**Background**

Racing schools and simulator centres train drivers in a static single-seater cockpit and want the car's motion as well. They need a driving simulator: a formula-style cockpit with halo and roll hoop on an electric six-legged motion platform (hexapod). It stands in a closed indoor room whose gate is interlocked. Six are needed a year.

**Goals**

- Carry 300 kg of payload on top of the cockpit's own weight.
- Leg travel ±150 mm. From mid-height, one axis at a time: surge and sway ±190 mm, heave 350 mm in all, pitch and roll ±13°, yaw ±16°.
- Heave at 500 mm/s away from the ends of travel, and at 0.5 g.
- Steering torque up to 20 N m; brake pedal force up to 800 N; pedals adjustable over 150 mm.
- Seat drivers of up to 100 kg, who may pull with 300 N on halo or wheel while climbing in and out.
- After a power cut, bring the driver down without mains.

**Constraints**

- Parked, with whatever the driver boards by: at most 2.4 m wide, 2.7 m long and 1.9 m high.
- At most 600 kg without driver.
- 400 V three-phase supply, 8 kW of drives for the motion.
- Emergency stop to IEC 60204-1, stop category 1.
- Concrete floor that takes M12 anchors.
- Steering wheels have six M5 holes on a 70 mm circle.
- The customer's operator rack supplies motion data and the cockpit's 48 V and 24 V.
- The halo is for form and feel; no crash protection is asked.
- The maker builds special machines. It has machining, sheet-metal, welding and assembly shops, and suppliers for castings, forgings, mouldings, extrusions, printed parts, heat treatment, coatings, electronics and motion components.

# The design

## What each leg has to push

I estimate deck, cockpit and moving leg parts at 230 kg, so the legs carry 530 kg. With the deck level they stand flattest when parked: 670 mm long and 430 mm high between joints, a sine of 0.64. Each then holds 530 × 9.81 / 6 / 0.64 = 1.35 kN with the deck level, and 2.0 kN at 0.5 g upward, plus what it takes to spin up its own rotor.

Eight kilowatts over six legs gives 1.33 kW motors: 4.2 N m at 3,000 rpm. On a 10 mm screw lead at 90 % efficiency that is 2π × 4.2 × 0.9 / 0.01 = 2.4 kN continuous, 7.1 kN at three times the torque, and 500 mm/s. The 7.1 kN sizes every joint.

A crank on each motor would be simpler than a screw. With a 150 mm throw it needs 1.35 kN × 0.15 m = 203 N m just to hold, so a reducer of about 48:1. The ball screw needs none.

## Keeping the parked cockpit low

A motor in line between the lower joint and the screw adds its 136 mm body and 40 mm shaft to the leg. The shortest leg grows to 846 mm, the parked deck rises by 242 mm, and the roll hoop reaches 1.97 m, over the limit. I fold the motor beside the barrel instead. Two 36-tooth pulleys and a 25 mm HTD 5M belt join them; at peak torque the belt pulls 12.6 / 0.0286 = 440 N.

The lower joints lie in three pairs, 660 mm from the middle and 310 mm apart. The upper pairs lie 720 mm out and 96 mm apart. The deck's top then runs from 769 to 1,162 mm above the floor.

## Joints that swing further than a rod end

The legs tilt between 18° and 74° above level, and the lower swivels turn up to ±51°. A common rod end gives about ±15°, so each leg end gets a swivel and a crossing pin.

Below, a 42CrMo4 spindle turns in two 35 mm taper roller bearings. With the leg at 18°, peak thrust bends it with 7.1 × cos 18° × 122 mm = 824 N m, or 196 MPa in the 35 mm journal. The housing hangs through the base and ends 18 mm above the floor. Two milled aluminium cheeks carry the leg on hardened 16 mm pins in needle bearings. Each pin takes half the thrust 9 mm from its cheek, which gives 80 MPa. Dowels put the cheeks' bores in line and take the level part of the thrust.

Above, a forked spindle turns in 25 mm taper bearings. The rod's eye also spins in the rod head, so the leg is not twisted. Its thinnest section, the 9.4 mm thread relief, sees 103 MPa at peak pull, its nut's preload aside.

## Inside the cylinder

The barrel is a 65 mm square 6063 extrusion with a 52 mm bore. The profile brings its key grooves and grease grooves with it; broaching and honing then bring key grooves and bore to size. Two acetal keys stop the piston turning, and an acetal ring steadies the screw's free end inside the chromed 40 mm rod.

Beyond each end of stroke lie 12 mm of spare travel before polyurethane buffers. Magnetic switches trip 2 mm past the stroke. A separate stroke sensor shows the drive when a belt has jumped.

At this volume the other leg parts are turned or milled from steel and 6061, with standard seats bored for bought bearings, seals and bushes. Belt covers and sensor brackets are sintered nylon, which needs no tooling.

## Frames and boarding

Base, deck and step are welded from steel box section. Joint plates of 12.7 mm steel take the swivels. The deck carries a 6.35 mm aluminium plate of 23 kg. Laser-cut blanks and sawn tubes suit six sets a year. Holes that must agree across the deck are drilled after welding, through one template.

Four floor plates take two M12 anchors each. Shims under the levelled base let the studs clamp it solid, so the levelling feet carry none of the clamping force.

## A cockpit whose skin carries little

A laminated carbon tub could carry seat, dash and pedals itself, but every laminate would have to be laid up for those loads. I put the loads into two aluminium keels instead, each welded to a floor rail and a pedal rail. Eight M10 bolts take them straight to the deck. The skin then has to hold its shape, steady the tops of dash and seat bulkhead, and carry halo and roll hoop: two rotomoulded nylon shells, 8 mm thick, bonded and lapped at a seam.

The mouldings' inner faces vary. So the floor rails stand on 21 mm steel sleeves, not on the nylon; rubber washers hold the floor down, and packers fill the remaining gaps.

The seat is folded 5052 sheet. A 100 kg driver at 1.5 g puts 1,470 N on the flat between the rails: 1,470 × 180 / 8 = 33 N m, or 52 MPa. The steering servo drives the column directly with 10 N m, 25 N m peak. The pedal tray moves ±100 mm in steps of 25.

## Stopping, and getting down

A stop makes the legs ramp to rest and close their brakes. Half a second after the signal the safety relay removes drive torque and drops the contactors. The room's gate acts on the same relay. A battery module and a 48 V converter keep the drives alive without mains. A hold-to-run key outside the base's front rail then lowers the deck at 20 mm/s, about 20 s from the top.

## Cables that follow the legs

Drives, filter, supply and relay sit in a steel box on the base. Each leg's three cables loop at its foot before a clamp on the barrel, so the loop takes the swing. One loom climbs over the deck's rear edge with a free loop below and plugs in at both ends.

## Assembly and service

Swivels are preloaded, closed and greased on the bench. The base is levelled and anchored, the box wired, and the legs pinned into their yokes. The deck hangs from a hoist while each rod is run out to its fork. The fitted tub is bolted on from below, then the step is set beside the base and the loom plugged in. To change a leg, the deck hangs from the hoist again. Both times, and for the tub's bolts and any work on the belts, stands must be set under its frame before anyone reaches beneath it. Belts are inspected twice a year and changed every third.

## Against the brief

- **Payload 300 kg:** met with the deck level and the load central, at 1.35 kN a leg against 2.4 kN rated; tilted or off-centre, to be tested.
- **Leg travel ±150 mm:** met; the legs run from 670 to 970 mm.
- **Platform travel:** met; surge −216 to +312 mm and sway ±238 (asked: ±190), heave 393 in all (350), pitch ±14.7° and roll ±16° (±13°), yaw ±19° (±16°).
- **Heave speed:** met; at least 590 mm/s, where 500 is wanted, until the drives slow the last 30 mm of stroke.
- **0.5 g:** the load takes 2.0 kN of the 7.1 kN peak; what rotor, pulleys and screw need to spin up has to be worked out, then tested with a full payload.
- **Drive power:** met, 6 × 1.33 = 8 kW on 400 V.
- **Steering:** met for short peaks, 25 N m, with 10 N m continuous; the wheel's six M5 holes fit the quick release.
- **Brake 800 N:** met; the load cell, rated 3 kN, sees 800 × 137.5 / 68 = 1.6 kN at the pad's middle and 800 × 185 / 68 = 2.2 kN at its top edge, which would overload a 2 kN cell.
- **Pedal adjustment:** met, 200 mm for 150.
- **Driver 100 kg:** met by the seat pan at 52 MPa, which yields at about 190, and the step's 3 mm tread at about 163 MPa, below its steel's 235, with 981 N in the middle of its 210 mm span.
- **300 N pull:** met by the halo's pillar at about 14 MPa, a third of what PA12 bears, and, for a pull along the column, by the dash at 36 MPa of 6061's 240. A sideways pull on the wheel twists the dash and is still to be calculated; the halo's rear feet are to be tested.
- **Parked size:** met, 2.09 × 2.41 × 1.73 m within 2.4 × 2.7 × 1.9, which leaves 170 mm of height for raising the lower joints and 306 mm of width for the second tread described below.
- **Mass:** budget 477 kg, though the parts as drawn add up to about 516; to be weighed, under 600 either way.
- **Operator rack:** a keyed socket on the drive box takes its data, 48 V and 24 V, at up to 10 A each; the customer must say whether the rack gives that much.
- **Stop, lowering without mains, floor anchors:** to be tested on site, once the pull on the anchors is known from a sum.

Weak spots: each leg's only brake holds through its belt, so a leg whose belt breaks runs in, and from high up harder than its buffer can take. Each ball screw must get its own spring-applied brake, which closes when the belt breaks, and the lower joints must rise to make room for it, as under 3 mm are free below the belt cover. How far, the stress that this adds in their spindles, and the brake's closing time and 24 V supply have to be worked out. A braked motor only 136 mm long is shorter than most of this rating, so its size must be confirmed first. The deck can swing to about 120 mm from the step, which therefore stands inside the gate. From the 272 mm step it is still 497 mm up to the parked deck, and more once the joints are raised. A second tread, with a handrail, must halve that, and both must be out of the deck's swing before the legs can run.

None of these changes is in the model that follows. All must be made before its release.

design.py (build123d, millimetres) builds the pieces and their assembly, and ends with product, the parts list, where each made piece names the folder of its shop programs. Its other words: bodies: what moves as one, the first standing still; joins: how the copies of a body hold; joints: a tree, each at 0 in the pose drawn; loops: pins that close a linkage; couples: gears, screws, belts and cables; cables: drawn only; order: each copy with the way it comes from, and how far; show: about six seconds of the product at work; carries: the load of its use; yearly: how many are made in a year; spec: the ratings, loads, sizes and flows of such a product; drives: what moves each axis; tools: tool points with their payload. Part 1 of 6:

FILE: design.py
"""Formula-cockpit driving simulator on an electric hexapod: six ball-screw legs, +-150 mm, 300 kg payload, 8 kW."""
import functools
import math
from bisect import bisect
from collections import namedtuple

from build123d import *


# ---------------------------------------------------------------- hexapod: x to the driver's right, y forward
MIDDLE_Y = -15
LOWER_R, LOWER_GAP, LOWER_Z = 660, 310, 233  # lower joints: three pairs on the base
UPPER_R, UPPER_GAP = 720, 96  # upper joints: three pairs under the deck
DECK_Z, DECK_PITCH = 895, 4
RIDE_Z = 978  # the deck's top with all legs at mid-stroke
LEG_SHORTEST, STROKE, SPARE = 670, 300, 12  # with the spare travel used up and the buffers solid, the deck is still 20 clear of the step
LEAD, MOTOR_TORQUE, MOTOR_RPM, EFFICIENCY = 10, 4.2, 3000, 0.9
THRUST = round(2 * math.pi * MOTOR_TORQUE * EFFICIENCY / LEAD * 1000)
PITCH = {3: 0.5, 4: 0.7, 5: 0.8, 6: 1, 8: 1.25, 10: 1.5, 12: 1.75, 16: 2}  # ISO 261 coarse
CLINCH, CLINCH_SHANK, CLINCH_H = {4: (5.4, 7.9), 5: (6.4, 8.7)}, 0.9, 2  # self-clinching nuts: hole and body
RIVET_NUT_HOLE, RIVET_NUT_HEAD, RIVET_NUT_NECK, RIVET_NUT_L = 9, 11.5, 6, 15  # countersunk M6 rivet nuts
CLEAR = {3: 3.4, 4: 4.5, 5: 5.5, 6: 6.6, 8: 9, 10: 11, 16: 17.5}  # ISO 273 medium
FINE, LEAD_IN, RELIEF = 1.5, 0.5, 3  # pitch of the turned threads, chamfers, width of a thread's relief


def square(half):
    return [(half, half), (-half, half), (-half, -half), (half, -half)]


def pairs(*points):
    """Each point and its mirror image across x = 0."""
    return [(s * p[0], *p[1:]) for p in points for s in (-1, 1)]


def mirrored(corners):
    """A right half, upward, closed by its mirror image."""
    return [*corners, *[(-c[0], *c[1:]) for c in corners[::-1]]]


def on_circle(d, count, first=45):
    return [(d / 2 * math.cos(math.radians(first + 360 * k / count)), d / 2 * math.sin(math.radians(first + 360 * k / count))) for k in range(count)]


def box_corners(u0, u1, v0, v1, r=0):
    return [(u0, v0, r), (u1, v0, r), (u1, v1, r), (u0, v1, r)]


# ---------------------------------------------------------------- swivels, z from the mounting face
# Two taper roller bearings to ISO 355 (bore to root), the neck and its seal, the housing (body to waist), the inner bearing's face, the lock nut to DIN 981, the head
Swivel = namedtuple("Swivel", "bore od w cup root neck seal body flange pcd waist inner nut_d nut_h head")
UPPER = Swivel(bore=25, od=47, w=15, cup=11.5, root=0.5, neck=32, seal=52, body=60, flange=92, pcd=76, waist=42, inner=-37, nut_d=38, nut_h=7, head=58)  # 32005 and KM5
LOWER = Swivel(bore=35, od=62, w=18, cup=14, root=1, neck=42, seal=65, body=74, flange=110, pcd=94, waist=56, inner=-68, nut_d=52, nut_h=8, head=74)  # 32007 and KM7
CUP_GRIP = 0.05  # the cups' seats are R7, a press fit
FLANGE_T, BEARING_TOP, BOSS_TOP, HEAD_Z, SEAL_W, END_COVER_H = 10, 7, 14.5, 16, 7, 7
NIPPLE_Z, NIPPLE_THREAD, GREASE_WAY = 5, 7, 2.5  # grease enters between the outer bearing and its seal
GREASE_ESCAPE = 4  # air and spent grease leave behind the inner bearing, opposite the nipple
UPPER_CLOCK, ACCESS_D = 15, 64  # the upper housings are turned so that their screws clear the deck's tubes; their covers come out through the deck plate
# lower joint
FOOT_Z, FOOT_T, FOOT_L, FOOT_REBATE, PILOT_D, PILOT_H = 28, 19, 100, 3, 20, 4
SPINDLE_SCREWS = on_circle(58, 4)
CHEEK_T, CHEEK_CROWN, CHEEK_BEVEL, CHEEK_R, CHEEK_SCREW_X, FORK_LEAD = 19, 42, 30, 6, 26, 1
# Two ISO 2338 dowels put each cheek's bore on the trunnion axis and take the leg's thrust; they are tight in the foot and slide in the cheek
DOWEL_D, DOWEL_L, DOWEL_X, DOWEL_FIT, DOWEL_DRILL, REBATE_PLAY = 6, 16, 41, 0.02, 5.8, 0.2
DOWEL_REAMED, DOWEL_DRILLED = DOWEL_L / 2 + 1, DOWEL_L / 2 + 4
PIN_D, PIN_FLANGE, PIN_FLANGE_T, PIN_REACH = 16, 44, 6, 13
PIN_SCREWS = on_circle(32, 4)
NEEDLE_OD, NEEDLE_L, NEEDLE_SEAL, NEEDLE_FLOOR, SIDE_PLAY = 22, 14, 3, 2.3, 0.1  # DIN 618, BK1614-RS
PIN_BORE = 4  # grease goes down the pin, through the needles and out under the seal's lip
BLOCK_SEAT, EYE_SEAT = 21.97, 21.98  # seats that close the drawn cups to size: R6 in aluminium, N6 in steel
WASHER_D, WASHER_T, WASHER_SINK = 30, 1.5, 1  # the thrust washers are glued into recesses
PRESS_GRIP = 0.04  # wrapped bushes, wipers, covers, keys and plugs are this much over their seats until they are pressed in
# upper joint
CLEVIS_PIN_Z, CLEVIS_W, CLEVIS_EAR, CLEVIS_THROAT = 49, 48, 24, 22
EYE_D, EYE_W, EYE_FLAT, EYE_SHOULDER, EYE_SHANK, EYE_STUD, EYE_END = 42, 24, -38, -54, 18, 12, -109
EYE_WASHER_D, EYE_WASHER_T, EYE_SPIGOT, END_FLOAT = 26, 6, 3.5, 0.05  # a shim is picked to leave the rod's swivel this float
WASHER_ROOM = 2 * (WASHER_T - WASHER_SINK + SIDE_PLAY)
CLEVIS_SLOT, EYE_SEAT_L = EYE_W + WASHER_ROOM, EYE_W - 2 * WASHER_SINK
EYE_NEEDLE_L, NIPPLE_SPOT, EYE_NIPPLE_SINK = 20, 12, 2  # DIN 618, HK1620-2RS, greased through the underside of the eye
CLEVIS_PIN_HEAD, CLIP_GROOVE, CLIP_W, CLIP_PLAY = (22, 3), 15.2, 1.1, 0.25  # DIN 471, 16 x 1

# ---------------------------------------------------------------- cylinder: z up the leg from the trunnion, x toward the motor
BARREL_W, BARREL_BORE, BARREL_FROM, BARREL_TO, BARREL_CORNER, BARREL_LEAD = 65, 52, 70, 511, 3, 1
KEYWAY_W, KEYWAY_R, FLUTES_AT, FLUTE_W, FLUTE_DEPTH = 10.2, 29, (-24, -8, 8, 24), 2, 1
TIES, TIE_THREAD = square(24), 25
GREASE_Z, SWITCH_SCREW_Y, LAND_Y, CABLE_CLIP_Z = 290, 14, 18, 160  # sensor and cable clip are screwed to the lands between the flutes
PORT_GROOVE_W, PORT_GROOVE_R = 8, 27  # the grease ports open into grooves of the extrusion, clear of the guide band; these also let air past the piston
BREATHER_D, BREATHER_PITCH, BREATHER_L, BREATHER_Z = 10, 1, 7, 59  # in the rear cap's inner side
SWITCH_OVER, SWITCH_SET = 9, 3  # a switch feels the magnet 7 away, so it trips 2 past the stroke
BLOCK_W, BLOCK_FROM, BLOCK_TO, BLOCK_BORE = 92, -22, 30, 26
THRUST_BORE, THRUST_OD, THRUST_W, THRUST_TOP = 12, 32, 10, -5  # two 7201 angular-contact bearings, matched back to back: clamping their rings preloads them lightly
COLLAR_D, COLLAR_L, SCREW_SEAL_OD = 20, 15, 35  # the screw bears on them through a hard collar, on which a seal keeps its grease from the belt
SPIGOT_D, REAR_PILOT, REAR_SPIGOT, REAR_HOLE = 51.95, 3, 4, 18
BUFFER_D, BUFFER_H, BUFFER_SEAT, NOSE_BUFFER_D, NOSE_BUFFER = 28, 30, 4, 49, 22  # the rear buffer gives 10 and the nose buffer 7 before anything is solid
NUT_ROOM_D, SHIM_T = 48.6, 0.5  # room for the nut's flange while the buffer gives; the shim is picked to clamp the outer rings
NOSE_TO, NOSE_SPIGOT, BUSH_OD, BUSH_L, WIPER_OD, WIPER_H = 533, 11, 44, 25, 48, 7  # ISO 3547 bush
MOTOR_W, MOTOR_X, MOTOR_PILOT, MOTOR_SHAFT, MOTOR_SHAFT_L = 86, 80, 80, 19, 40  # IEC 60072 flange FT100
MOTOR_FLANGE, MOTOR_STATOR, MOTOR_BRAKE, MOTOR_L = 12, 78, 110, 136
MOTOR_SCREWS = [(MOTOR_X + x, y) for x, y in on_circle(100, 4)]
MOTOR_SOCKETS, SOCKET_H = [(-20, 62), (20, 62)], 4
CASE = box_corners(-36, 126, -45, 45, 10)
PLATE_T, PLATE_SINK, TENSION, PILOT_SLOT_H, SHAFT_HOLE, COVER_H, COVER_WALL, COVER_SINK = 12, (11, 6.5), 1, 3.5, 30, 38, 3, 4
COVER_SCREWS = [(8, -38), (8, 38)]
PLATE_FROM = BLOCK_FROM - PLATE_T
TEETH, BELT_PITCH, BELT_W, PULLEY_OD, PULLEY_RIM, PULLEY_TOP, PULLEY_L = 36, 5, 25, 56.15, 60, -35.5, 30  # HTD 5M: 440 N in the belt at peak torque
TAPER_BUSH_D, TAPER_BUSH_L, TAPER_BUSH_ANGLE = 38, 22.3, 4  # taper bush 1108
SCREW_D, SCREW_TO, SCREW_END, DRIVE_END, KEY_L, KEY_Z = 16, 475, 10, -63, 20, -51
NUT_D, NUT_L, NUT_FLANGE, NUT_PCD = 28, 57, 10, 38  # DIN 69051
NUT_SCREWS = on_circle(NUT_PCD, 4)
NUT_GREASE_Z, PISTON_NIPPLE_SINK = 24, 4.5  # at a leg length of 840 a nipple stands behind each grease port and feeds the groove round the nut
STEADY_D, STEADY_L = 28, 10
AIR_D, STEADY_AIR, PISTON_AIR_Z = 4, on_circle(20, 3, 60), 38  # the rod's bore breathes through steady and piston, past the nut
PISTON_D, PISTON_L, BAND_D, BAND_FROM, BAND_TO = 51, 70, 49, 41, 66
GUIDE_W, GUIDE_L, GUIDE_Z, GUIDE_FLOOR, MAGNET_Z = 10, 24, 17, 21, 35
ROD_D, ROD_BORE, ROD_THREAD, ROD_THREAD_L, HEAD_THREAD, HEAD_THREAD_L, THREAD_DEPTH = 40, 28.575, 36, 18, 32, 20, 23
ROD_PILOT = 4  # the ground shank centres the piston, so far into it; the thread only holds
HEAD_D, HEAD_H, HEAD_FLATS, SPIN_OD, SPIN_L, SPIN_FLANGE = 43, 10, 36, 20, 12, 26
# stroke sensor under the barrel's nose; its scale rod hangs from a bracket on the rod's head
GAUGE_X, GAUGE_D, GAUGE_FROM, GAUGE_TO, GAUGE_SCREW_Z, GAUGE_FOOT = -48, 24, 455, 525, 470, 4
SCALE_D, SCALE_L, SCALE_BOSS_D, SCALE_BOSS_L = 5, 475, 14, 16  # the boss is short enough to clear the sensor on the rear buffer
BRACKET_WALL, BRACKET_LUG, BRACKET_SCREW_X = 5, 8, 32
CABLE_CLIP_BORE, CABLE_CLIP_WALL, CABLE_CLIP_W, CABLE_CLIP_OUT = 17, 2.5, 12, 18
# nut, piston and rod are measured back from the upper pin, buffer and switches up from the trunnion
BUFFER_FROM = BARREL_FROM + REAR_SPIGOT - BUFFER_H
NUT_AT = BUFFER_FROM + BUFFER_H + SPARE - LEG_SHORTEST
PISTON_AT = NUT_AT + NUT_FLANGE
ROD_TOP = EYE_SHOULDER - 1 - HEAD_H
ROD_SEAT = PISTON_L - ROD_PILOT
ROD_L = ROD_TOP - PISTON_AT - ROD_SEAT
SHANK_END = ROD_TOP - HEAD_THREAD_L - 1 - END_FLOAT
SWITCH_Z = [LEG_SHORTEST + PISTON_AT + MAGNET_Z + s for s in (-SWITCH_OVER, STROKE + SWITCH_OVER)]

# ---------------------------------------------------------------- base
BASE_TUBE = (50.8, 76.2, 3.2, 6)  # width, height, wall, corner radius
BASE_X, BASE_REAR, BASE_FRONT, BASE_UNDER = 850, -765, 640, 15
BASE_CROSS_Y, BASE_STRINGER_X, BASE_STUB_Y, BEARER_Y = -565, 405, 85, (-325, 250)
JOINT_PLATE_T, REAR_PLATE_X, CORNER_PLATE_X, VENT = 12.7, 235, 620, 4
BASE_TOP = BASE_UNDER + BASE_TUBE[1]
MOUNT_Z = BASE_TOP + JOINT_PLATE_T
FOOT_X, FOOT_INSET, FOOT_STUD, ANCHOR_X, ANCHOR_L = 745, 110, 165, 775, 170
CORNER_BOLTS = [(x, BASE_CROSS_Y) for x in (650, 700, 750)]
SLEEVE, SLEEVE_HOLE = (12.7, CLEAR[8], BASE_TUBE[1] - BASE_TUBE[2]), 13  # keeps a through bolt from crushing its tube
# Once the base is level, shims fill the gap under the rail; the anchor's lock nut (80 N m) then clamps plate, sleeve and shims, and puts no load on the foot
ANCHOR_SLEEVE, ANCHOR_SLEEVE_HOLE, ANCHOR_SHIM_W, ANCHOR_WASHER = (24, CLEAR[16], SLEEVE[2]), 24.5, 50, (30, 17, 3)
FLOOR_PLATE, FLOOR_HOLES = box_corners(700, 950, -25, 150, 10), [(910, 15), (910, 110)]  # y from the base's edge
CHEEK_GAP = BLOCK_W + WASHER_ROOM
CHEEK_PIN_Z = LOWER_Z - MOUNT_Z - FOOT_Z - FOOT_T + FOOT_REBATE
CHEEK_SCREWS, CHEEK_DOWELS = (pairs(*[(x, s * (CHEEK_GAP + CHEEK_T) / 2) for s in (-1, 1)]) for x in (CHEEK_SCREW_X, DOWEL_X))

# ---------------------------------------------------------------- step
STEP_X, STEP_Y, STEP_H = (-1144, -870), (-1120, 260), 272
STEP_TUBE, STEP_APRON = (31.75, 31.75, 2, 3), (31.75, 63.5, 2, 3)
TREAD_T, TREAD_PITCH, STEP_PLUG = 3, 44, 4
LUG_Y, LUG_W, LUG_T = (-480, -20), 40, 4.76

# ---------------------------------------------------------------- drive box
BOX_X, BOX_Y, BOX_TOP, BOX_T, BOX_LIP = 240, (-355, 295), 350, 2.28, 22
BOX_FLOOR = BASE_TOP + BOX_T
BOX_SCREWS = pairs(*[(205, y) for y in BEARER_Y])
LID_SCREWS = pairs(*[(BOX_X - 13, y) for y in (-320, -30, 260)])
DRIVE_SIZE, DRIVES_AT, TAB = (60, 170, 180), [(72 * k - 180, 128) for k in range(6)], 8
SUPPLY_SIZE, SUPPLY_AT = (115, 200, 32), (-160, -185)
FILTER_SIZE, FILTER_AT = (70, 150, 70), (175, -185)
RESISTOR_SIZE, RESISTOR_HOLES, RESISTORS_AT = (64, 160, 15), pairs((26, -72), (26, 72)), [(y, 208) for y in (-94, -10, 74)]
RAIL_Y, RAIL_L, SIDE_RAIL_AT, SIDE_RAIL_L, RAIL_END = -16, 430, (85, -200), 200, 10
ON_RAIL = {"Terminals": (-184, 56, 50), "Battery module": (-110, 88, 100), "Contactor": (-42, 45, 88), "Safety relay": (53, 45, 112), "Controller": (128, 100, 70),
           "Park converter": (196, 32, 100)}  # place along it, width, height
ON_SIDE_RAIL = {"Tensioner contactor": (-50, 45, 70), "Fuse terminals": (0, 42, 60), "Supply fuses": (46, 36, 70)}
BOARD_SIZE, BOARD_AT, STANDOFF_D, STANDOFF_L = (110, 170, 1.6), (-25, -205), 4.2, 12
BOARD_LIFT = STANDOFF_L - BOX_T
BOARD_HOLES = pairs(*[(BOARD_SIZE[0] / 2 - 5, s * (BOARD_SIZE[1] / 2 - 5)) for s in (-1, 1)])
BOARD_ROWS, BOARD_LEG_X, BOARD_DRIVE_X, BOARD_SUPPLY, BOARD_LOWER, BOARD_STOP = [23 * k - 65 for k in range(6)], -36, 35, (-25, 74), (-2, 74), (25, 74)
FAN_W, FAN_T, FAN_HOLES, FANS_AT = 120, 25, square(52.5), pairs((85, 265))
GROMMET_HOLE, FRONT_ENTRIES, REAR_ENTRIES = 48, pairs((190, 140)), pairs((60, 150))
LOOM_SOCKET_AT, LOOM_D, LOOM_PLUG_L, LEG_CABLES, ENTRY_HOLES = (150, 200), 20, 55, (10, 6, 5), on_circle(24, 6, 0)
REAR_LOOP_DROP = 35  # the rear legs' cables hang into the bay behind the box, so that they stay slack at the widest swing
GLAND_D, GLAND_AT, RACK_SOCKET_AT, KEY_GLAND_AT, MAINS_D, KEY_LEAD_D = 25, (0, 135), (75, 135), (-75, 135), 14, 9
EARTH_AT, LID_EARTH_AT, FRAME_EARTH_AT, STUD_L = (-160, 210), (-190, -150), (280, BEARER_Y[0]), 12
BOND_AT, DECK_BOND_Y = (-280, BEARER_Y[1]), 330  # studs of the lead that hangs from the deck's left edge and earths it
VENTS, VENT_L = [(22 * k - 320, 270) for k in range(19)], 90  # in the right wall
# Main switch and lowering key stand on a shelf outside the base's front rail, where they are reached without going under the deck
SHELF_X, SHELF_OUT, SHELF_Z = (-690, -350), 140, 60
MAIN_SIZE, MAIN_AT, MAIN_SCREWS, KEY_AT = (170, 100, 90), (-595, 725), pairs((74, -39), (74, 39)), (-395, 680)
CASE_LID, CASE_FLOOR, CASE_GLAND_Z, CASE_GLAND_L = 15, 6, 20, 18  # of the bought enclosures
MAIN_GLANDS = [(MAINS_D, way * MAIN_SIZE[0] / 2, 15, 90 - 90 * way) for way in (-1, 1)]  # cable, x, y, bearing

# ---------------------------------------------------------------- deck, measured from its top
DECK_TUBE, DECK_T, NOSE_BAR_T = (38.1, 50.8, 3, 5), 6.35, 6.35
DECK_X, DECK_REAR, DECK_WAIST, DECK_FRONT, DECK_TAPER = 743, -625, -340, 755, 30
DECK_CROSS_Y, DECK_STRUT_X = (-250, 120, 638), 520
TUB_BOLT_X, TUB_BOLT_Y, TUB_BOLT_ACCESS = 115, (-565, -300, -15, 120), 18  # the tub is bolted to the top wall of two lines of stringers
DECK_UNDER = -DECK_T - DECK_TUBE[1]
DECK_SCREWS = [(-660, -380, 380, 660), (-600, -330, 330, 600), (-380, -240, 240, 380), (-60, 60)]  # along the rear tube and each cross tube
LOOM_CLIP_SCREW, LOOM_CLIP_OUT, LOOM_CLIP_T = 2, 39, 1.5  # which deck screw holds the loom's clip, and how far behind it the loom runs
SENSOR_AT, SENSOR_SIZE = (-95, 570), (50, 80, 24)
SENSOR_PLUG_D, SENSOR_PLUG_THREAD, SENSOR_PLUG_L = 12, 8, 45  # IEC 61076-2-101, M12 x 1

# ---------------------------------------------------------------- tub, measured from the deck's top
TUB_WALL = 8  # two nylon mouldings on two aluminium keels
# The whole is too large for the moulding machine. Cell and nose are moulded closed, sawn open, and bonded in a jig that pins them by their bolt holes.
# Two splices and the cowl block lap the seam all round; it is filled and painted over
SEAM_Y, OFFCUT, SPLICE_LAP, SPLICE_T, SPLICE_RIB, SPLICE_END = 420, 40, 60, 4, 10, 3
GLUE_LINE, GLUE_GAP = 0.02, 2  # under a splice's ribs, and between them, where the glue takes up a step between the two walls
TUB_REAR, TUB_FRONT, TUB_SECTIONS = -760, 1290, 72
# y, then half width and height of: floor edge, chine, shoulder, top edge, foot of the hump, top of the hump
TUB_ROWS = [
    (-800, 350, -12, 410, 85, 417, 513, 345, 702, 136, 702, 96, 802),
    (-600, 345, -12, 408, 85, 414, 512, 324, 714, 136, 714, 96, 802),
    (-500, 332, -12, 403, 85, 409, 510, 309, 720, 136, 720, 96, 802),
    (-400, 298, -12, 394, 85, 401, 508, 291, 726, 136, 726, 96, 796),
    (-320, 265, -12, 384, 85, 392, 506, 274, 729, 136, 731, 94, 770),
    (-200, 232, -12, 365, 85, 373, 503, 262, 682, 140, 692, 86, 704),
    (-80, 205, -12, 342, 85, 350, 501, 252, 616, 144, 626, 78, 632),
    (40, 180, -12, 314, 90, 322, 502, 234, 596, 144, 608, 72, 612),
    (170, 160, -2, 286, 128, 295, 510, 204, 602, 130, 618, 64, 622),
    (340, 152, 96, 256, 188, 265, 530, 156, 636, 102, 650, 54, 654),
    (460, 152, 166, 236, 210, 244, 545, 136, 640, 92, 653, 50, 657),
    (570, 154, 183, 224, 216, 231, 551, 130, 632, 88, 645, 46, 649),
    (880, 154, 183, 201, 216, 206, 546, 122, 598, 82, 607, 42, 611),
    (1150, 150, 183, 190, 216, 194, 510, 116, 558, 78, 567, 40, 570),
    (1330, 146, 183, 183, 216, 186, 458, 112, 494, 76, 502, 40, 505),
]
TUB_BLEND, HUMP_BLEND = 13, 0.4  # how far a corner's blend runs along its facets: mm, and at the foot of the hump a share of its flank
NOSE_FLOOR, HUMP_TOP, COWL_TOP, COWL_FROM = 183, 787, 648, 200
TAIL_RAKE, TAIL_KNEE = 32, 161  # the rear wall's foot is raked forward
FLANK_X, FLANK_TOP, FLANK_FRONT, FLANK_FOOT, FLANK_BEVEL = 338, 455, -405, -345, 30  # upper pocket in the rear flank
NOTCH_X, NOTCH_TOP, NOTCH_RISE, NOTCH_FRONT = 262, 300, 26, -605  # lower pocket
POCKET_R, TUB_EDGE = 12, 17
FLANK_SCREWS, TAIL_SCREWS = [(-547, 480), (-340, 480)], pairs((284, 495))  # they blank the fixings of a car's bodywork
REAR_OPENING = (482, 363, 30, 396)  # width, height, corner radius, height of the middle
FRONT_OPENING = (250, 275, 30, 338)
NOSE_WINDOW = (290, 202, 30, 381)
NOSE_WINDOW_Y = 915
COCKPIT = [(-225, -490, 40), (225, -490, 40), (215, -20, 400), (150, 310, 130), (-150, 310, 130), (-215, -20, 400)]  # x, y, corner radius

INSERT_D = {4: 5, 6: 7}  # holes of the heat-set inserts
WIDE_WASHER_D, WIDE_WASHER_T = 18, 1.6  # ISO 10644, M6: captive under each screw head that bears on nylon
# The mouldings' inner face is not exact, so nothing is sized to it. The floor rails stand on the deck on steel sleeves, clear of the floor, and hold that down
# through rubber washers, which are squeezed by 2 and so follow its thickness. The foremost pair of sleeves locates the tub; the other holes let it swell
TUB_SLEEVE, FLOOR_WASHER, SLEEVE_SNUG, SLEEVE_WIDE = (18, CLEAR[10], 21), (50, 18, 15), 18.5, 25
# Packers under the pedal rails and the seat bulkhead's top are cut from the gauge, 1.5 to 8, that fills the gap; the cowl block slides up to the cowl in slots and is bedded on filler
PACKER_T, COWL_SET, WIDE_HOLE = 4.76, 4, 10  # the M6 screws that pass the nylon have wide holes
# halo and roll hoop
HALO_D, HALO_WALL, HALO_R, HALO_APEX, HALO_SLOPE, HALO_SPLAY, HALO_LEG = 44.45, 2, 130, (235, 855), 8.3, 12.5, 640
HALO_SPIGOT, HALO_PLAY, HALO_FOOT_SCREWS, HALO_FOOT_SEAT = 35, 0.6, (65, 120), 8
HALO_FOOT_ROWS = [(60, 24, 26, 20), (120, 22, 18, 8), (175, 13, 8, 1)]  # x, half width, half height, height of the middle
PILLAR_X, PILLAR_Y, PILLAR_BASE_T, PILLAR_SCREWS = 42, (316, 484), 10, pairs((30, 380), (30, 468))
PILLAR_LUG_X, PILLAR_LUG_Y, PILLAR_LUG_TOP, PILLAR_BOSS = 26, (320, 366), 702, (24, 5)  # the fork and pin head at its foot are of one piece with it
PILLAR_ROWS = [(654, 410, 16, 50), (700, 360, 13, 42), (750, 316, 12, 38), (800, 258, 16, 46), (846, 236, 19, 24)]  # z, y, half width, half length
HOOP_X, HOOP_H, HOOP_CROWN, HOOP_SKIRT, HOOP_WALL, HOOP_Y, HOOP_TOP_Y = 100, 169, 30, 26, 4, (-757, -555), (-738, -588)
HOOP_SCREW_Y, HOOP_SCREW_Z, HOOP_BASE_Y, HOOP_BASE_T, HOOP_RIM = (-715, -657, -599), 13, (-742, -574), 2.28, 14
HOOP_BASE_SCREWS = pairs((55, -715), (55, -600))
RECEIVER_AT, RECEIVER_SIZE = (-495, 258), (105, 90, 30)

# ---------------------------------------------------------------- cockpit
# On each side a floor rail, a keel and a pedal rail are welded into one frame, which takes seat, dash and pedals to the tub's bolts
RAIL_T, FLOOR_RAIL_W, FLOOR_RAIL_Y, KEEL_X, KEEL_T = 12.7, 50, (-600, 150), 125, 12.7
SEAT_SCREW_Y, BULKHEAD_SCREW_Y = (-175, -75), -520
SEAT_T, SEAT_R, SEAT_W, SEAT_TAPER, BULKHEAD_Y, BULKHEAD_X, BULKHEAD_LIP = 3.04, 8, 404, (10, 27), -486.5, 184, 55  # the thigh ramp narrows from so far along it, by so much
PAN_T, SIDE_T, TRIM_WALL, TRIM_LIP = 4.76, 6.35, 2, 10  # a driver who pushes himself up on a side with 500 N puts 45 MPa on its weld
SEAT_Z, BULKHEAD_TOP = TUB_SLEEVE[2] + RAIL_T, HUMP_TOP + PACKER_T
SEAT_LINE = [(BULKHEAD_Y + SEAT_T, 535), (BULKHEAD_Y + SEAT_T, 485), (-210, SEAT_Z), (-40, SEAT_Z), (120, 150)]
BACK_RIB_Y, KEEL_FROM = (-478, -218), -25
RIB_NOTCH = [(-10, 0, 0), (-10, 6, 3), (10, 6, 3), (10, 0, 0)]  # clears the tip of a tub bolt
BOLSTER_EDGE, BOLSTER_TOP = [(-46, 170, 30), (-190, 230, 60), (-310, 410, 40)], 410  # the seat's sides hold hips and ribs, and end under the elbows
BULKHEAD_LINE = [(BULKHEAD_Y - BULKHEAD_LIP, BULKHEAD_TOP), (BULKHEAD_Y, BULKHEAD_TOP), (BULKHEAD_Y, SEAT_Z + SEAT_T), (BULKHEAD_Y - BULKHEAD_LIP, SEAT_Z + SEAT_T)]
BULKHEAD_SHOULDER = [(BULKHEAD_X, 720), (136, 724), (102, 772)]
BULKHEAD_TOP_X, SEAT_TOP_SCREWS = 55, pairs((150, 515))
STRAP_X, STRAP_W, STRAP_T, STRAP_Z, ANCHOR_AT = 70, 60, 2, 565, (175, 440)  # the anchors lie so far down the seat's back
FITTING_X, FITTING_T, FITTING_SLOT_X, BACKING = (141, 189), 3, 148, (40, CLEAR[8], 3)
TENSIONER_SIZE, TENSIONER_SCREWS = (240, 110, 80), pairs((112, 595))
SHAKER_D, SHAKERS_AT, SHAKER_EAR = 110, pairs((90, 300)), 66
PAD_T, BACK_PAD, THIGH_PAD, HEAD_PAD, HEAD_PAD_Z = 25, (280, 470), (340, 170), (200, 140), 685
SEAT_PAD, SIDE_PAD_T = box_corners(-190, 190, -202, -46, 15), 12
COLUMN_Z, SERVO_W, SERVO_L, SERVO_SHAFT, SERVO_SHAFT_L, SERVO_SCREWS = 535, 120, 190, 22, 80, square(46)
DASH_Y, DASH_T, DASH_HOLE, DASH_FOOT_Z, DASH_SCREW_Z, KEEL_TOP = 350, 6.35, 40, 207, (220, 245), 260
DASH_EDGE = [(118, DASH_FOOT_Z, 3), (175, DASH_FOOT_Z, 10), (205, 240, 30), (205, 540, 30), (150, 590, 30), (70, 605, 20), (45, 634, 8)]  # its right half, narrow enough to go in through the cockpit
LEG_OPENING = [(118, KEEL_TOP + 2, 3), (165, 290, 30), (165, 440, 70)]
COWL_BLOCK_W, COWL_BLOCK_T, COWL_SCREWS = 76.2, 31.75, pairs((15, 617))
STOP_AT, STOP_W, STOP_H, STOP_SCREWS = (40, 450), 68, 53, [(-24, -24), (24, 24)]  # y and z on the cockpit's right wall, behind the wheel's plane and outside its sweep
COLUMN_D, COLUMN_L, COLUMN_BORE_L, COLUMN_HOLE, COLUMN_OUT, HUB_D, HUB_T, RELEASE_L = 48, 121, 68, 18, 15, 86, 10, 48
# Four M6 at 10 N m draw the column's slit end onto the shaft, where it holds 65 N m; a set screw in a closed flat keeps it from being pulled off
SLIT_W, SLIT_L, PINCH_SCREWS, PINCH_SEAT, PINCH_SINK = 2, 47, pairs((17, 8), (17, 22)), 8, 11
COLUMN_SET_Z, COLUMN_SET_L, SHAFT_FLAT, SHAFT_FLAT_L = 56, 12, SERVO_SHAFT / 2 - 1.5, 9
HUB_SCREWS, WHEEL_SCREWS = on_circle(70, 3, 30), on_circle(70, 6, 0)  # six M5 on a 70 circle
PADDLE_BACK, PADDLE_T = 44, 3  # leaves 28 for the fingers behind the grips
WHEEL_W, WHEEL_H, WHEEL_T, GRIP_X, GRIP_L, DISPLAY_SCREWS = 262, 170, 4.76, 122, 100, pairs((40, 62))
PEDAL_RAIL_X, PEDAL_RAIL_Y, PEDAL_BOLT_X, PEDAL_BOLT_Y = (78, 140), (620, 1120), 100, range(645, 1100, 75)
PEDAL_X, PEDAL_Y, PEDAL_PIVOT, PEDAL_SCREW_Y, PEDAL_L, THROTTLE_TRAVEL, BRAKE_TRAVEL = 52, 795, 30, (-38, 175), 185, 16, 8  # the pads are 915 from the hip
TRAY, TRAY_T, TRAY_SCREW_X, TRAY_SCREW_Y = box_corners(-114, 114, PEDAL_Y - 60, PEDAL_Y + 200, 8), 12.7, 88, (PEDAL_Y - 45, PEDAL_Y + 180)
PEDAL_SET, PEDAL_STEP = 100, 25  # the tray is set so far each way, in these steps
TRAY_Z = NOSE_FLOOR + TUB_WALL + PACKER_T + RAIL_T
# The loom is clamped under the rear opening and plugs into a junction box behind the seat, from whose glands the cockpit's leads start
SILL_CLIP, JUNCTION_SIZE, JUNCTION_Z, JUNCTION_SCREWS, JUNCTION_SOCKET_X = (80, 186, -20), (160, 90, 55), 450, pairs((65, -10)), 45  # the clip's x, z and slope
JUNCTION_GLANDS = {"front": (14, -80, -25, 180), "receiver": (4, -80, 3, 180), "tensioner": (6, -80, 27, 180), "stop": (5, 80, -10, 0),
                   "left shaker": (4, -30, -45, 270), "right shaker": (4, 30, -45, 270)}  # cable, x, y, bearing
# The leads of servo, pedals and sensor run forward in one sleeve, clamped to the bulkhead, the left floor rail and the outside of the left keel
FRONT_LEAD_D, WEB_CLIPS, RAIL_CLIP, KEEL_CLIPS = JUNCTION_GLANDS["front"][0], [(-157, 340), (-157, 170)], (-15, -330), [(110, 85, 18), (290, 150, 24), (470, 232, 10)]
TIE_W, TIE_T, TIE_BORE = 20, 3, 8  # single leads are tied to bonded mounts


# ================================================================ sketches and features that many pieces share
LOW = (Align.CENTER, Align.CENTER, Align.MIN)
HIGH = (Align.CENTER, Align.CENTER, Align.MAX)


def outline(corners, plane=Plane.XY):
    """A face through corners (u, v) or (u, v, radius)."""
    face = Face(Wire.make_polygon([c[:2] for c in corners]))
    for u, v, r in (c for c in corners if len(c) > 2 and c[2]):
        face = face.fillet_2d(r, [min(face.vertices(), key=lambda p: math.hypot(p.X - u, p.Y - v))])
    return plane.location * (face if face.normal_at().Z > 0 else -face)


def window(size, middle=0):
    """Corners of an opening given as width, height, corner radius and the height of its middle."""
    w, h, r, z = size
    return box_corners(middle - w / 2, middle + w / 2, z - h / 2, z + h / 2, r)


def inset(corners, walls):
    """The corners of an anticlockwise outline whose sides have moved in, each by its wall; radii follow."""
    walls = walls if isinstance(walls, list) else [walls] * len(corners)
    out = []
    for k, c in enumerate(corners):
        a, b, d = Vector(*corners[k - 1][:2]), Vector(*c[:2]), Vector(*corners[(k + 1) % len(corners)][:2])
        u, v = (b - a).normalized(), (d - b).normalized()
        turn = u.cross(v).Z
        p = b + (v * walls[k - 1] - u * walls[k]) / turn
        out.append((p.X, p.Y, max(c[2] - math.copysign(1, turn) * walls[k], 0) if len(c) > 2 and c[2] else 0))
    return out


def half_section(outside, inside=None):
    """The face that a turned piece is revolved from: (diameter, z) upward, outside and inside."""
    inside = inside or [(0, outside[0][1]), (0, outside[-1][1])]
    return outline([(d / 2, z) for d, z in [*outside, *inside[::-1]]], Plane.XZ)


def ring_section(outer, inner, z0, z1):
    return half_section([(outer, z0), (outer, z1)], [(inner, z0), (inner, z1)])


def bent(line, thickness, radius, plane):
    """The section of a sheet that is bent along line; the metal lies on its left."""
    points = [Vector(*p) for p in line]
    ways = [(b - a).normalized() for a, b in zip(points, points[1:])]
    near, far = [], []
    for p, u, v in zip(points, [ways[0], *ways], [*ways, ways[-1]]):
        q, turn = p + Vector(-u.Y - v.Y, u.X + v.X) * thickness / (1 + u.dot(v)), u.cross(v).Z
        bend = abs(turn) > 1e-6 and radius > 0
        near.append((p.X, p.Y, bend * (radius + thickness * (turn > 0))))
        far.append((q.X, q.Y, bend * (radius + thickness * (turn < 0))))
    return outline(near + far[::-1], plane)


def slab(corners, z0, z1, mode=Mode.ADD):
    extrude(outline(corners, Plane.XY.offset(z0)), amount=z1 - z0, mode=mode)


def rounds(points, d, depth, plane=Plane.XY, mode=Mode.SUBTRACT):
    """Round holes (or bosses) at points of a plane, going depth into it."""
    with Locations(*[plane.location * Pos(*p) for p in points]):
        Cylinder(d / 2, depth, align=HIGH, mode=mode)


def tapped(points, d, depth, plane=Plane.XY):
    """Blind tapped holes, drilled three pitches deeper than the thread."""
    rounds(points, d, depth, plane)
    rounds(points, round(d - PITCH[d] + 0.01, 1), depth + 3 * PITCH[d], plane)


def seat(d, depth, plane):
    """A bore with a lead-in, at the origin of a plane."""
    rounds([(0, 0)], d, depth, plane)
    with Locations(plane):
        Cone(d / 2, d / 2 + LEAD_IN, LEAD_IN, align=HIGH, mode=Mode.SUBTRACT)


def top(z):
    return Plane.XY.offset(z)


def under(z):
    """Looks up at height z, with x kept and y reversed."""
    return Plane((0, 0, z), (1, 0, 0), (0, 0, -1))


def side(way, y, z=0):
    """Looks at the face that lies y out along +Y (way = 1) or -Y (way = -1)."""
    return Plane((0, way * y, z), (1, 0, 0), (0, way, 0))


def flat_piece(corners, thickness, *holes):
    """A plate on z = 0; holes are (points, diameter)."""
    with BuildPart() as plate:
        slab(corners, 0, thickness)
        for points, d in holes:
            rounds(points, d, thickness, top(thickness))
    return plate.part


def tube_piece(section, length, mitres=(0, 0), *holes):
    """A box section along x about the origin, mitred, with a weld vent in one side; holes are (x list, diameter, depth), from below if that is negative."""
    w, h, wall, r = section
    a, b = (math.tan(math.radians(m)) * w for m in mitres)
    with BuildPart() as tube:
        with BuildSketch(Plane.YZ):
            RectangleRounded(w, h, r)
            RectangleRounded(w - 2 * wall, h - 2 * wall, r - wall, mode=Mode.SUBTRACT)
        extrude(amount=length / 2 + w, both=True)
        slab([(-length / 2 - a, -w), (length / 2 - b, -w), (length / 2 + b, w), (-length / 2 + a, w)], -h, h, Mode.INTERSECT)
        rounds([(0, 0)], VENT, wall, side(1, w / 2))
        for xs, d, depth in (hole for hole in holes if hole[0]):
            rounds([(x, 0) for x in xs], d, abs(depth), top(h / 2) if depth > 0 else under(-h / 2))
            if (d, depth) == (RIVET_NUT_HOLE, wall):
                with Locations(*[(x, 0, h / 2) for x in xs]):
                    Cone(d / 2, RIVET_NUT_HEAD / 2, (RIVET_NUT_HEAD - d) / 2, align=HIGH, mode=Mode.SUBTRACT)
    return tube.part


# ================================================================ standard parts
def hex_socket(af, z, depth):
    extrude(top(z) * Face(Wire.make_polygon(on_circle(af / math.cos(math.pi / 6), 6, 0))), amount=-depth, mode=Mode.SUBTRACT)


def shank(d, length):
    return [(0.8 * d, -length), (d, -length + 0.1 * d), (d, 0)]


@functools.cache
def make_cap_screw(d, length):  # ISO 4762
    head, key = {3: (5.5, 2.5), 4: (7, 3), 5: (8.5, 4), 6: (10, 5), 8: (13, 6), 10: (16, 8)}[d]
    with BuildPart() as screw:
        revolve(half_section([*shank(d, length), (head, 0), (head, 0.9 * d), (head - 0.2 * d, d)]), Axis.Z)
        hex_socket(key, d, 0.55 * d)
    return screw.part


@functools.cache
def make_washer_screw(length):
    """An M6 cap screw whose captive washer stands on z = 0."""
    with BuildPart() as screw:
        with Locations((0, 0, WIDE_WASHER_T)):
            add(make_cap_screw(6, length))
        Cylinder(WIDE_WASHER_D / 2, WIDE_WASHER_T, align=LOW)
    return screw.part


@functools.cache
def make_button_screw(d, length):  # ISO 7380
    head, key = {4: (7.6, 2.5), 5: (9.5, 3), 6: (10.5, 4), 8: (14, 5)}[d]
    with BuildPart() as screw:
        revolve(half_section([*shank(d, length), (head, 0), (head, 0.08 * d), (0.88 * head, 0.25 * d), (0.68 * head, 0.43 * d), (0.48 * head, 0.55 * d)]), Axis.Z)
        hex_socket(key, 0.55 * d, 0.35 * d)
    return screw.part


@functools.cache
def make_hex_bolt(d, length):  # ISO 4017
    af, high = {8: (13, 5.3), 10: (16, 6.4)}[d]
    with BuildPart() as bolt:
        revolve(half_section(shank(d, length)), Axis.Z)
        slab(on_circle(af / math.cos(math.pi / 6), 6, 0), 0, high)
    return bolt.part


def make_threaded_rod(d, length):
    with BuildPart() as rod:
        revolve(half_section([*shank(d, length)[:2], (d, -0.1 * d), (0.8 * d, 0)]), Axis.Z)
    return rod.part


@functools.cache
def make_set_screw(d, length):  # ISO 4026
    with BuildPart() as screw:
        revolve(half_section(shank(d, length)), Axis.Z)
        hex_socket(d / 2, 0, length / 2)
    return screw.part


@functools.cache
def make_nut(d, locking=False):  # ISO 4032, ISO 10511
    af, high = {4: (7, 3.2), 5: (8, 4.7), 6: (10, 5.2), 8: (13, 6.8), 12: (18, 10.8), 16: (24, 14.8)}[d]
    with BuildPart() as nut:
        slab(on_circle(af / math.cos(math.pi / 6), 6, 0), 0, high)
        revolve(half_section([(af, 0), (1.2 * af, 0.12 * d), (1.2 * af, high - 0.12 * d), (af, high)]), Axis.Z, mode=Mode.INTERSECT)
        if locking:
            revolve(half_section([(0.94 * af, high), (0.8 * af, high + {4: 1.8, 12: 3.6, 16: 4.8}[d])]), Axis.Z)
        rounds([(0, 0)], d, 3 * d, top(2 * d))
    return nut.part


@functools.cache
def make_ring(outer, inner, high):
    """Washers, bushes, buffers and bearing rings, on z = 0."""
    with BuildPart() as ring:
        revolve(ring_section(outer, inner, 0, high), Axis.Z)
    return ring.part


@functools.cache
def make_clinch_nut(d):
    hole, body = CLINCH[d]
    with BuildPart() as nut:
        revolve(half_section([(hole, -CLINCH_SHANK), (hole, 0), (body, 0), (body, CLINCH_H)], [(d, -CLINCH_SHANK), (d, CLINCH_H)]), Axis.Z)
    return nut.part


def make_rivet_nut():  # drawn without the collar that setting folds behind the wall
    outside = [(RIVET_NUT_HOLE, -RIVET_NUT_L), (RIVET_NUT_HOLE, (RIVET_NUT_HOLE - RIVET_NUT_HEAD) / 2), (RIVET_NUT_HEAD, 0)]
    with BuildPart() as nut:
        revolve(half_section(outside, [(6, -RIVET_NUT_L), (6, -RIVET_NUT_NECK), (7, -RIVET_NUT_NECK), (7, 0)]), Axis.Z)
    return nut.part


def make_stud(flange=0):
    """M5, on z = 0; a weld stud has a flange."""
    with BuildPart() as stud:
        revolve(half_section([*([(flange, 0), (flange, 1), (5, 1)] if flange else [(5, 0)]), (5, STUD_L - 0.6), (3.8, STUD_L)]), Axis.Z)
    return stud.part


def make_insert(d):
    with BuildPart() as insert:
        revolve(ring_section(INSERT_D[d], d, -TUB_WALL, 0), Axis.Z)
    return insert.part


def make_slotted_nut(bore, outer, high):  # DIN 981
    with BuildPart() as nut:
        revolve(half_section([(0.84 * outer, 0), (outer, 0.25 * high), (outer, high)], [(bore, 0), (bore, high)]), Axis.Z)
        with PolarLocations(outer / 2, 4):
            Box(3.6, 0.14 * outer, high, align=LOW, mode=Mode.SUBTRACT)
    return nut.part


def make_circlip(groove, outer):  # DIN 471
    eyes = [(outer / 2 - 0.6, way * 2.9) for way in (-1, 1)]
    with BuildPart() as clip:
        revolve(ring_section(outer, 0, 0, 1), Axis.Z)
        rounds(eyes, 3.4, 1, top(1), Mode.ADD)
        rounds(eyes, 1.5, 1, top(1))
        rounds([(0, 0)], groove, 1, top(1))
        slab(box_corners(0, outer, -1.3, 1.3), 0, 1, Mode.SUBTRACT)
    return clip.part


def race(swivel):
    """The small and the large diameter of a taper bearing's outer race."""
    return round(0.83 * swivel.od), round(0.94 * swivel.od)


def make_taper_cup(swivel):
    small, large = race(swivel)
    with BuildPart() as cup:
        revolve(half_section([(swivel.od, 0), (swivel.od, swivel.cup)], [(small, 0), (large, swivel.cup)]), Axis.Z)
    return cup.part


def make_taper_cone(swivel):
    (small, large), bore, corner, cage = race(swivel), swivel.bore, swivel.root + 0.1, swivel.cup + 1.5
    with BuildPart() as cone:  # inner ring with its rollers and cage
        revolve(half_section([(small + 0.1, 0.4), (large - 0.1, swivel.cup), (large - 3, cage), (bore + 10, cage), (bore + 10, swivel.w)],
                             [(bore, 0.4), (bore, swivel.w - corner), (bore + 2 * corner, swivel.w)]), Axis.Z)
    return cone.part


def make_lip_seal(shaft, outer):  # DIN 3760
    """Its air side on z = 0, its open side up."""
    case = [(outer - 1, 0), (outer, 0.7), (outer, SEAL_W - 0.7), (outer - 1, SEAL_W), (outer - 4, SEAL_W), (outer - 4, 2)]
    lip = [(shaft + 4, 2), (shaft + 5, 6), (shaft + 3.2, 6.6), (shaft, 5), (shaft + 2.8, 2), (shaft + 3, 0)]
    with BuildPart() as seal:
        revolve(outline([(d / 2, z) for d, z in case + lip], Plane.XZ), Axis.Z)
    return seal.part


def make_end_cover(swivel):
    """A rubber-coated steel cup that shuts a bore, its closed face on z = 0."""
    outer = swivel.od - CUP_GRIP + PRESS_GRIP
    with BuildPart() as cover:
        revolve(half_section([(outer, 0), (outer, END_COVER_H - 1), (outer - 1, END_COVER_H)]), Axis.Z)
        rounds([(0, 0)], outer - 4, END_COVER_H - 1.5, top(END_COVER_H))
    return cover.part


def make_grease_nipple():  # DIN 3405 A, M6
    with BuildPart() as nipple:
        revolve(half_section(shank(6, 5)), Axis.Z)
        slab(on_circle(7 / math.cos(math.pi / 6), 6, 0), 0, 3)
        with Locations((0, 0, 3)):
            Cone(1, 2.8, 1.5, align=HIGH, mode=Mode.SUBTRACT)
    return nipple.part


def needle_race(length, closed):
    return NEEDLE_FLOOR if closed else NEEDLE_SEAL, length - NEEDLE_SEAL


def make_needle_cup(length, closed):
    """A lip seal fills each open end; the cup with two has a grease hole between them."""
    first, last = needle_race(length, closed)
    with BuildPart() as cup:
        revolve(ring_section(NEEDLE_OD, 0 if closed else PIN_D + 0.1, 0, length), Axis.Z)
        rounds([(0, 0)], NEEDLE_OD - 2, last - first, top(last))
        if closed:
            rounds([(0, 0)], NEEDLE_OD - 4, first - 1, top(first))
            rounds([(0, 0)], PIN_D + 0.1, NEEDLE_SEAL, top(length))
        else:
            rounds([(0, 0)], GREASE_WAY, 2, radial(-1, NEEDLE_OD / 2, length / 2))
    return cup.part


def make_needles(length, closed):
    first, last = needle_race(length, closed)
    with BuildPart() as needles:
        revolve(ring_section(NEEDLE_OD - 2.04, PIN_D, first + 0.1, last - 0.1), Axis.Z)
    return needles.part


def make_dowel():  # ISO 2338
    with BuildPart() as dowel:
        revolve(half_section([(DOWEL_D - 1.2, 0), (DOWEL_D, 0.6), (DOWEL_D, DOWEL_L - 0.6), (DOWEL_D - 1.2, DOWEL_L)]), Axis.Z)
    return dowel.part


def make_key(w):  # DIN 6885 A
    return flat_piece(box_corners(-KEY_L / 2, KEY_L / 2, -w / 2, w / 2, w / 2 - 0.01), w)


# ================================================================ swivels, yokes and clevises
def spindle_end(swivel):
    return swivel.inner - swivel.nut_h - 2


def housing_end(swivel):
    return spindle_end(swivel) - 1 - END_COVER_H


def housing_screws(swivel):
    return on_circle(swivel.pcd, 4)


def housing_outside(swivel):
    end, body, flange = housing_end(swivel), swivel.body - 0.2, swivel.flange
    return [(body - 1, end), (body, end + LEAD_IN), (body, 0), (flange - 1, 0), (flange, LEAD_IN), (flange, FLANGE_T - LEAD_IN), (flange - 1, FLANGE_T), (body, FLANGE_T), (body, BOSS_TOP - LEAD_IN), (body - 1, BOSS_TOP)]

def housing_inside(swivel):
    """Seat of the end cover and the inner cup, waist, seat of the outer cup, seat of the seal."""
    end, cup, low, high = housing_end(swivel), swivel.od - CUP_GRIP, swivel.inner + swivel.w, BEARING_TOP - swivel.w
    return [(cup + 1, end), (cup, end + LEAD_IN), (cup, low), (swivel.waist, low), (swivel.waist, high), (cup, high), (cup, BEARING_TOP - LEAD_IN), (cup + 1, BEARING_TOP),
            (swivel.seal, BEARING_TOP), (swivel.seal, BOSS_TOP - LEAD_IN), (swivel.seal + 1, BOSS_TOP)]


def journal(swivel):
    """Thread, journal, the neck that the seal runs on, and the underside of the head."""
    end, bore, neck = spindle_end(swivel), swivel.bore, swivel.neck
    return [(bore - 2.4, end), (bore, end + 1.2), (bore, BEARING_TOP), (neck - 1, BEARING_TOP), (neck, BEARING_TOP + 1), (neck, HEAD_Z), (swivel.head - 1, HEAD_Z), (swivel.head, HEAD_Z + LEAD_IN)]


def journal_relief(swivel):
    """Diameter, from, to."""
    return swivel.bore - 2.3, swivel.inner + 1, swivel.inner + 1 + RELIEF


def nipple_face(swivel):
    return Plane((swivel.flange / 2, 0, NIPPLE_Z), (0, 1, 0), (1, 0, 0))


def escape_face(swivel):
    return Plane((-swivel.body / 2, 0, swivel.inner - swivel.nut_h / 2), (0, 1, 0), (-1, 0, 0))


SPINDLE_TOP = [(LOWER.head, FOOT_Z - LEAD_IN), (LOWER.head - 1, FOOT_Z), (PILOT_D - 0.04, FOOT_Z), (PILOT_D - 0.04, FOOT_Z + PILOT_H - LEAD_IN), (PILOT_D - 1.04, FOOT_Z + PILOT_H)]
CLEVIS_END = CLEVIS_PIN_Z + CLEVIS_EAR
CLEVIS_TOP = [(UPPER.head, CLEVIS_END - 12), (UPPER.head - 14, CLEVIS_END)]
FOOT = box_corners(-FOOT_L / 2, FOOT_L / 2, -CHEEK_GAP / 2 - CHEEK_T, CHEEK_GAP / 2 + CHEEK_T, 2)
CHEEK = mirrored([(FOOT_L / 2, -CHEEK_PIN_Z, 0), (FOOT_L / 2, CHEEK_CROWN - CHEEK_BEVEL, CHEEK_R), (FOOT_L / 2 - CHEEK_BEVEL, CHEEK_CROWN, CHEEK_R)])
FOOT_SINKS = {8: (14, 9), 10: (17, 10)}  # counterbores: diameter, depth
PIN_L, PIN_FIT, PIN_ROOT = CHEEK_T + WASHER_T + PIN_REACH - 0.5, PIN_D - 0.01, 0.5


def trunnion_pin_profile(d):
    return [(d - 1.6, -PIN_L), (d, 0.8 - PIN_L), (d, 0), (PIN_FLANGE, 0), (PIN_FLANGE, PIN_FLANGE_T - LEAD_IN), (PIN_FLANGE - 1, PIN_FLANGE_T)]


def clevis_pin_profile(d):
    head, high = CLEVIS_PIN_HEAD
    return [(d - 1.6, -CLEVIS_W - 4), (d, -CLEVIS_W - 3.2), (d, 0), (head, 0), (head, high - LEAD_IN), (head - 1, high)]


CLEVIS_PIN_GROOVE = (CLIP_GROOVE, -CLEVIS_W - CLIP_PLAY - CLIP_W, -CLEVIS_W - CLIP_PLAY)


def groove(d, z0, z1, outer=100):
    revolve(ring_section(outer, d, z0, z1), Axis.Z, mode=Mode.SUBTRACT)


def pin_root(pin, z=0):
    return pin.edges().filter_by(GeomType.CIRCLE).filter_by_position(Axis.Z, z - 0.01, z + 0.01).sort_by(SortBy.RADIUS)[0]


def make_housing(swivel):
    with BuildPart() as housing:
        revolve(half_section(housing_outside(swivel), housing_inside(swivel)), Axis.Z)
        rounds(housing_screws(swivel), CLEAR[8], FLANGE_T, top(FLANGE_T))
        tapped([(0, 0)], 6, NIPPLE_THREAD, nipple_face(swivel))
        rounds([(0, 0)], GREASE_WAY, swivel.flange / 2, nipple_face(swivel))
        rounds([(0, 0)], GREASE_ESCAPE, swivel.body / 2, escape_face(swivel))
    return housing.part


def make_yoke_spindle():
    with BuildPart() as spindle:
        revolve(half_section(journal(LOWER) + SPINDLE_TOP), Axis.Z)
        fillet(pin_root(spindle, BEARING_TOP), LOWER.root)
        groove(*journal_relief(LOWER))
        rounds(SPINDLE_SCREWS, 8, FOOT_Z - HEAD_Z, top(FOOT_Z))
    return spindle.part


def make_yoke_foot():
    with BuildPart() as foot:
        slab(FOOT, 0, FOOT_T)
        for way in (-1, 1):  # rebates that the cheeks stand in
            slab(box_corners(-FOOT_L, FOOT_L, *sorted((way * (CHEEK_GAP / 2 - REBATE_PLAY), way * CHEEK_GAP))), FOOT_T - FOOT_REBATE, FOOT_T, Mode.SUBTRACT)
        rounds(CHEEK_DOWELS, DOWEL_DRILL, FOOT_T, top(FOOT_T))
        rounds(CHEEK_DOWELS, DOWEL_D - DOWEL_FIT, DOWEL_L / 2, top(FOOT_T - FOOT_REBATE))
        seat(PILOT_D, PILOT_H + 1, under(0))
        for points, d, face in ((SPINDLE_SCREWS, 8, top(FOOT_T)), (CHEEK_SCREWS, 10, under(0))):
            rounds(points, CLEAR[d], FOOT_T, face)
            rounds(points, *FOOT_SINKS[d], face)
    return foot.part


def make_yoke_cheek():
    with BuildPart() as cheek:
        slab(CHEEK, 0, CHEEK_T)
        chamfer(cheek.edges().group_by(Axis.Z)[0], FORK_LEAD)  # leads the leg in between the cheeks
        seat(PIN_D, CHEEK_T, top(CHEEK_T))
        tapped(PIN_SCREWS, 5, 12, top(CHEEK_T))
        sole = side(-1, CHEEK_PIN_Z, CHEEK_T / 2)
        tapped(pairs((CHEEK_SCREW_X, 0)), 10, 22, sole)
        rounds(pairs((DOWEL_X, 0)), DOWEL_DRILL, DOWEL_DRILLED, sole)
        rounds(pairs((DOWEL_X, 0)), DOWEL_D + DOWEL_FIT, DOWEL_REAMED, sole)
    return cheek.part


def make_trunnion_pin():
    with BuildPart() as pin:
        revolve(half_section(trunnion_pin_profile(PIN_FIT)), Axis.Z)
        fillet(pin_root(pin), PIN_ROOT)
        rounds(PIN_SCREWS, CLEAR[5], PIN_FLANGE_T, top(PIN_FLANGE_T))
        tapped([(0, 0)], 6, NIPPLE_THREAD, top(PIN_FLANGE_T))
        rounds([(0, 0)], PIN_BORE, PIN_FLANGE_T + PIN_L, top(PIN_FLANGE_T))
    return pin.part


def make_clevis():
    with BuildPart() as clevis:
        revolve(half_section(journal(UPPER) + CLEVIS_TOP), Axis.Z)
        groove(*journal_relief(UPPER))
        for way in (-1, 1):
            slab(box_corners(-40, 40, *sorted((way * CLEVIS_W / 2, way * 40))), CLEVIS_PIN_Z - CLEVIS_THROAT, CLEVIS_END, Mode.SUBTRACT)
        flank = [(CLEVIS_SLOT / 2, CLEVIS_PIN_Z - CLEVIS_THROAT), (CLEVIS_SLOT / 2, CLEVIS_END - FORK_LEAD), (CLEVIS_SLOT / 2 + FORK_LEAD, CLEVIS_END)]
        extrude(outline(mirrored(flank), Plane.YZ), amount=UPPER.head, both=True, mode=Mode.SUBTRACT)
        seat(PIN_D, CLEVIS_W, side(1, CLEVIS_W / 2, CLEVIS_PIN_Z))
    return clevis.part


def make_clevis_pin():
    with BuildPart() as pin:
        revolve(half_section(clevis_pin_profile(PIN_FIT)), Axis.Z)
        fillet(pin_root(pin), PIN_ROOT)
        groove(*CLEVIS_PIN_GROOVE)
    return pin.part


# ================================================================ cylinder
CAP = box_corners(-BARREL_W / 2, BARREL_W / 2, -BARREL_W / 2, BARREL_W / 2, BARREL_CORNER)
BLOCK = box_corners(-BARREL_W / 2, BARREL_W / 2, -BLOCK_W / 2, BLOCK_W / 2, BARREL_CORNER)
NOSE_FROM, NOSE_SINK = BARREL_TO - NOSE_SPIGOT, (11, 6.5)
BEARINGS_FROM = THRUST_TOP - 2 * THRUST_W


def slot(x, y, w, travel=TENSION):
    """A setting slot along x."""
    return box_corners(x - w / 2 - travel, x + w / 2 + travel, y - w / 2, y + w / 2, w / 2 - 0.01)
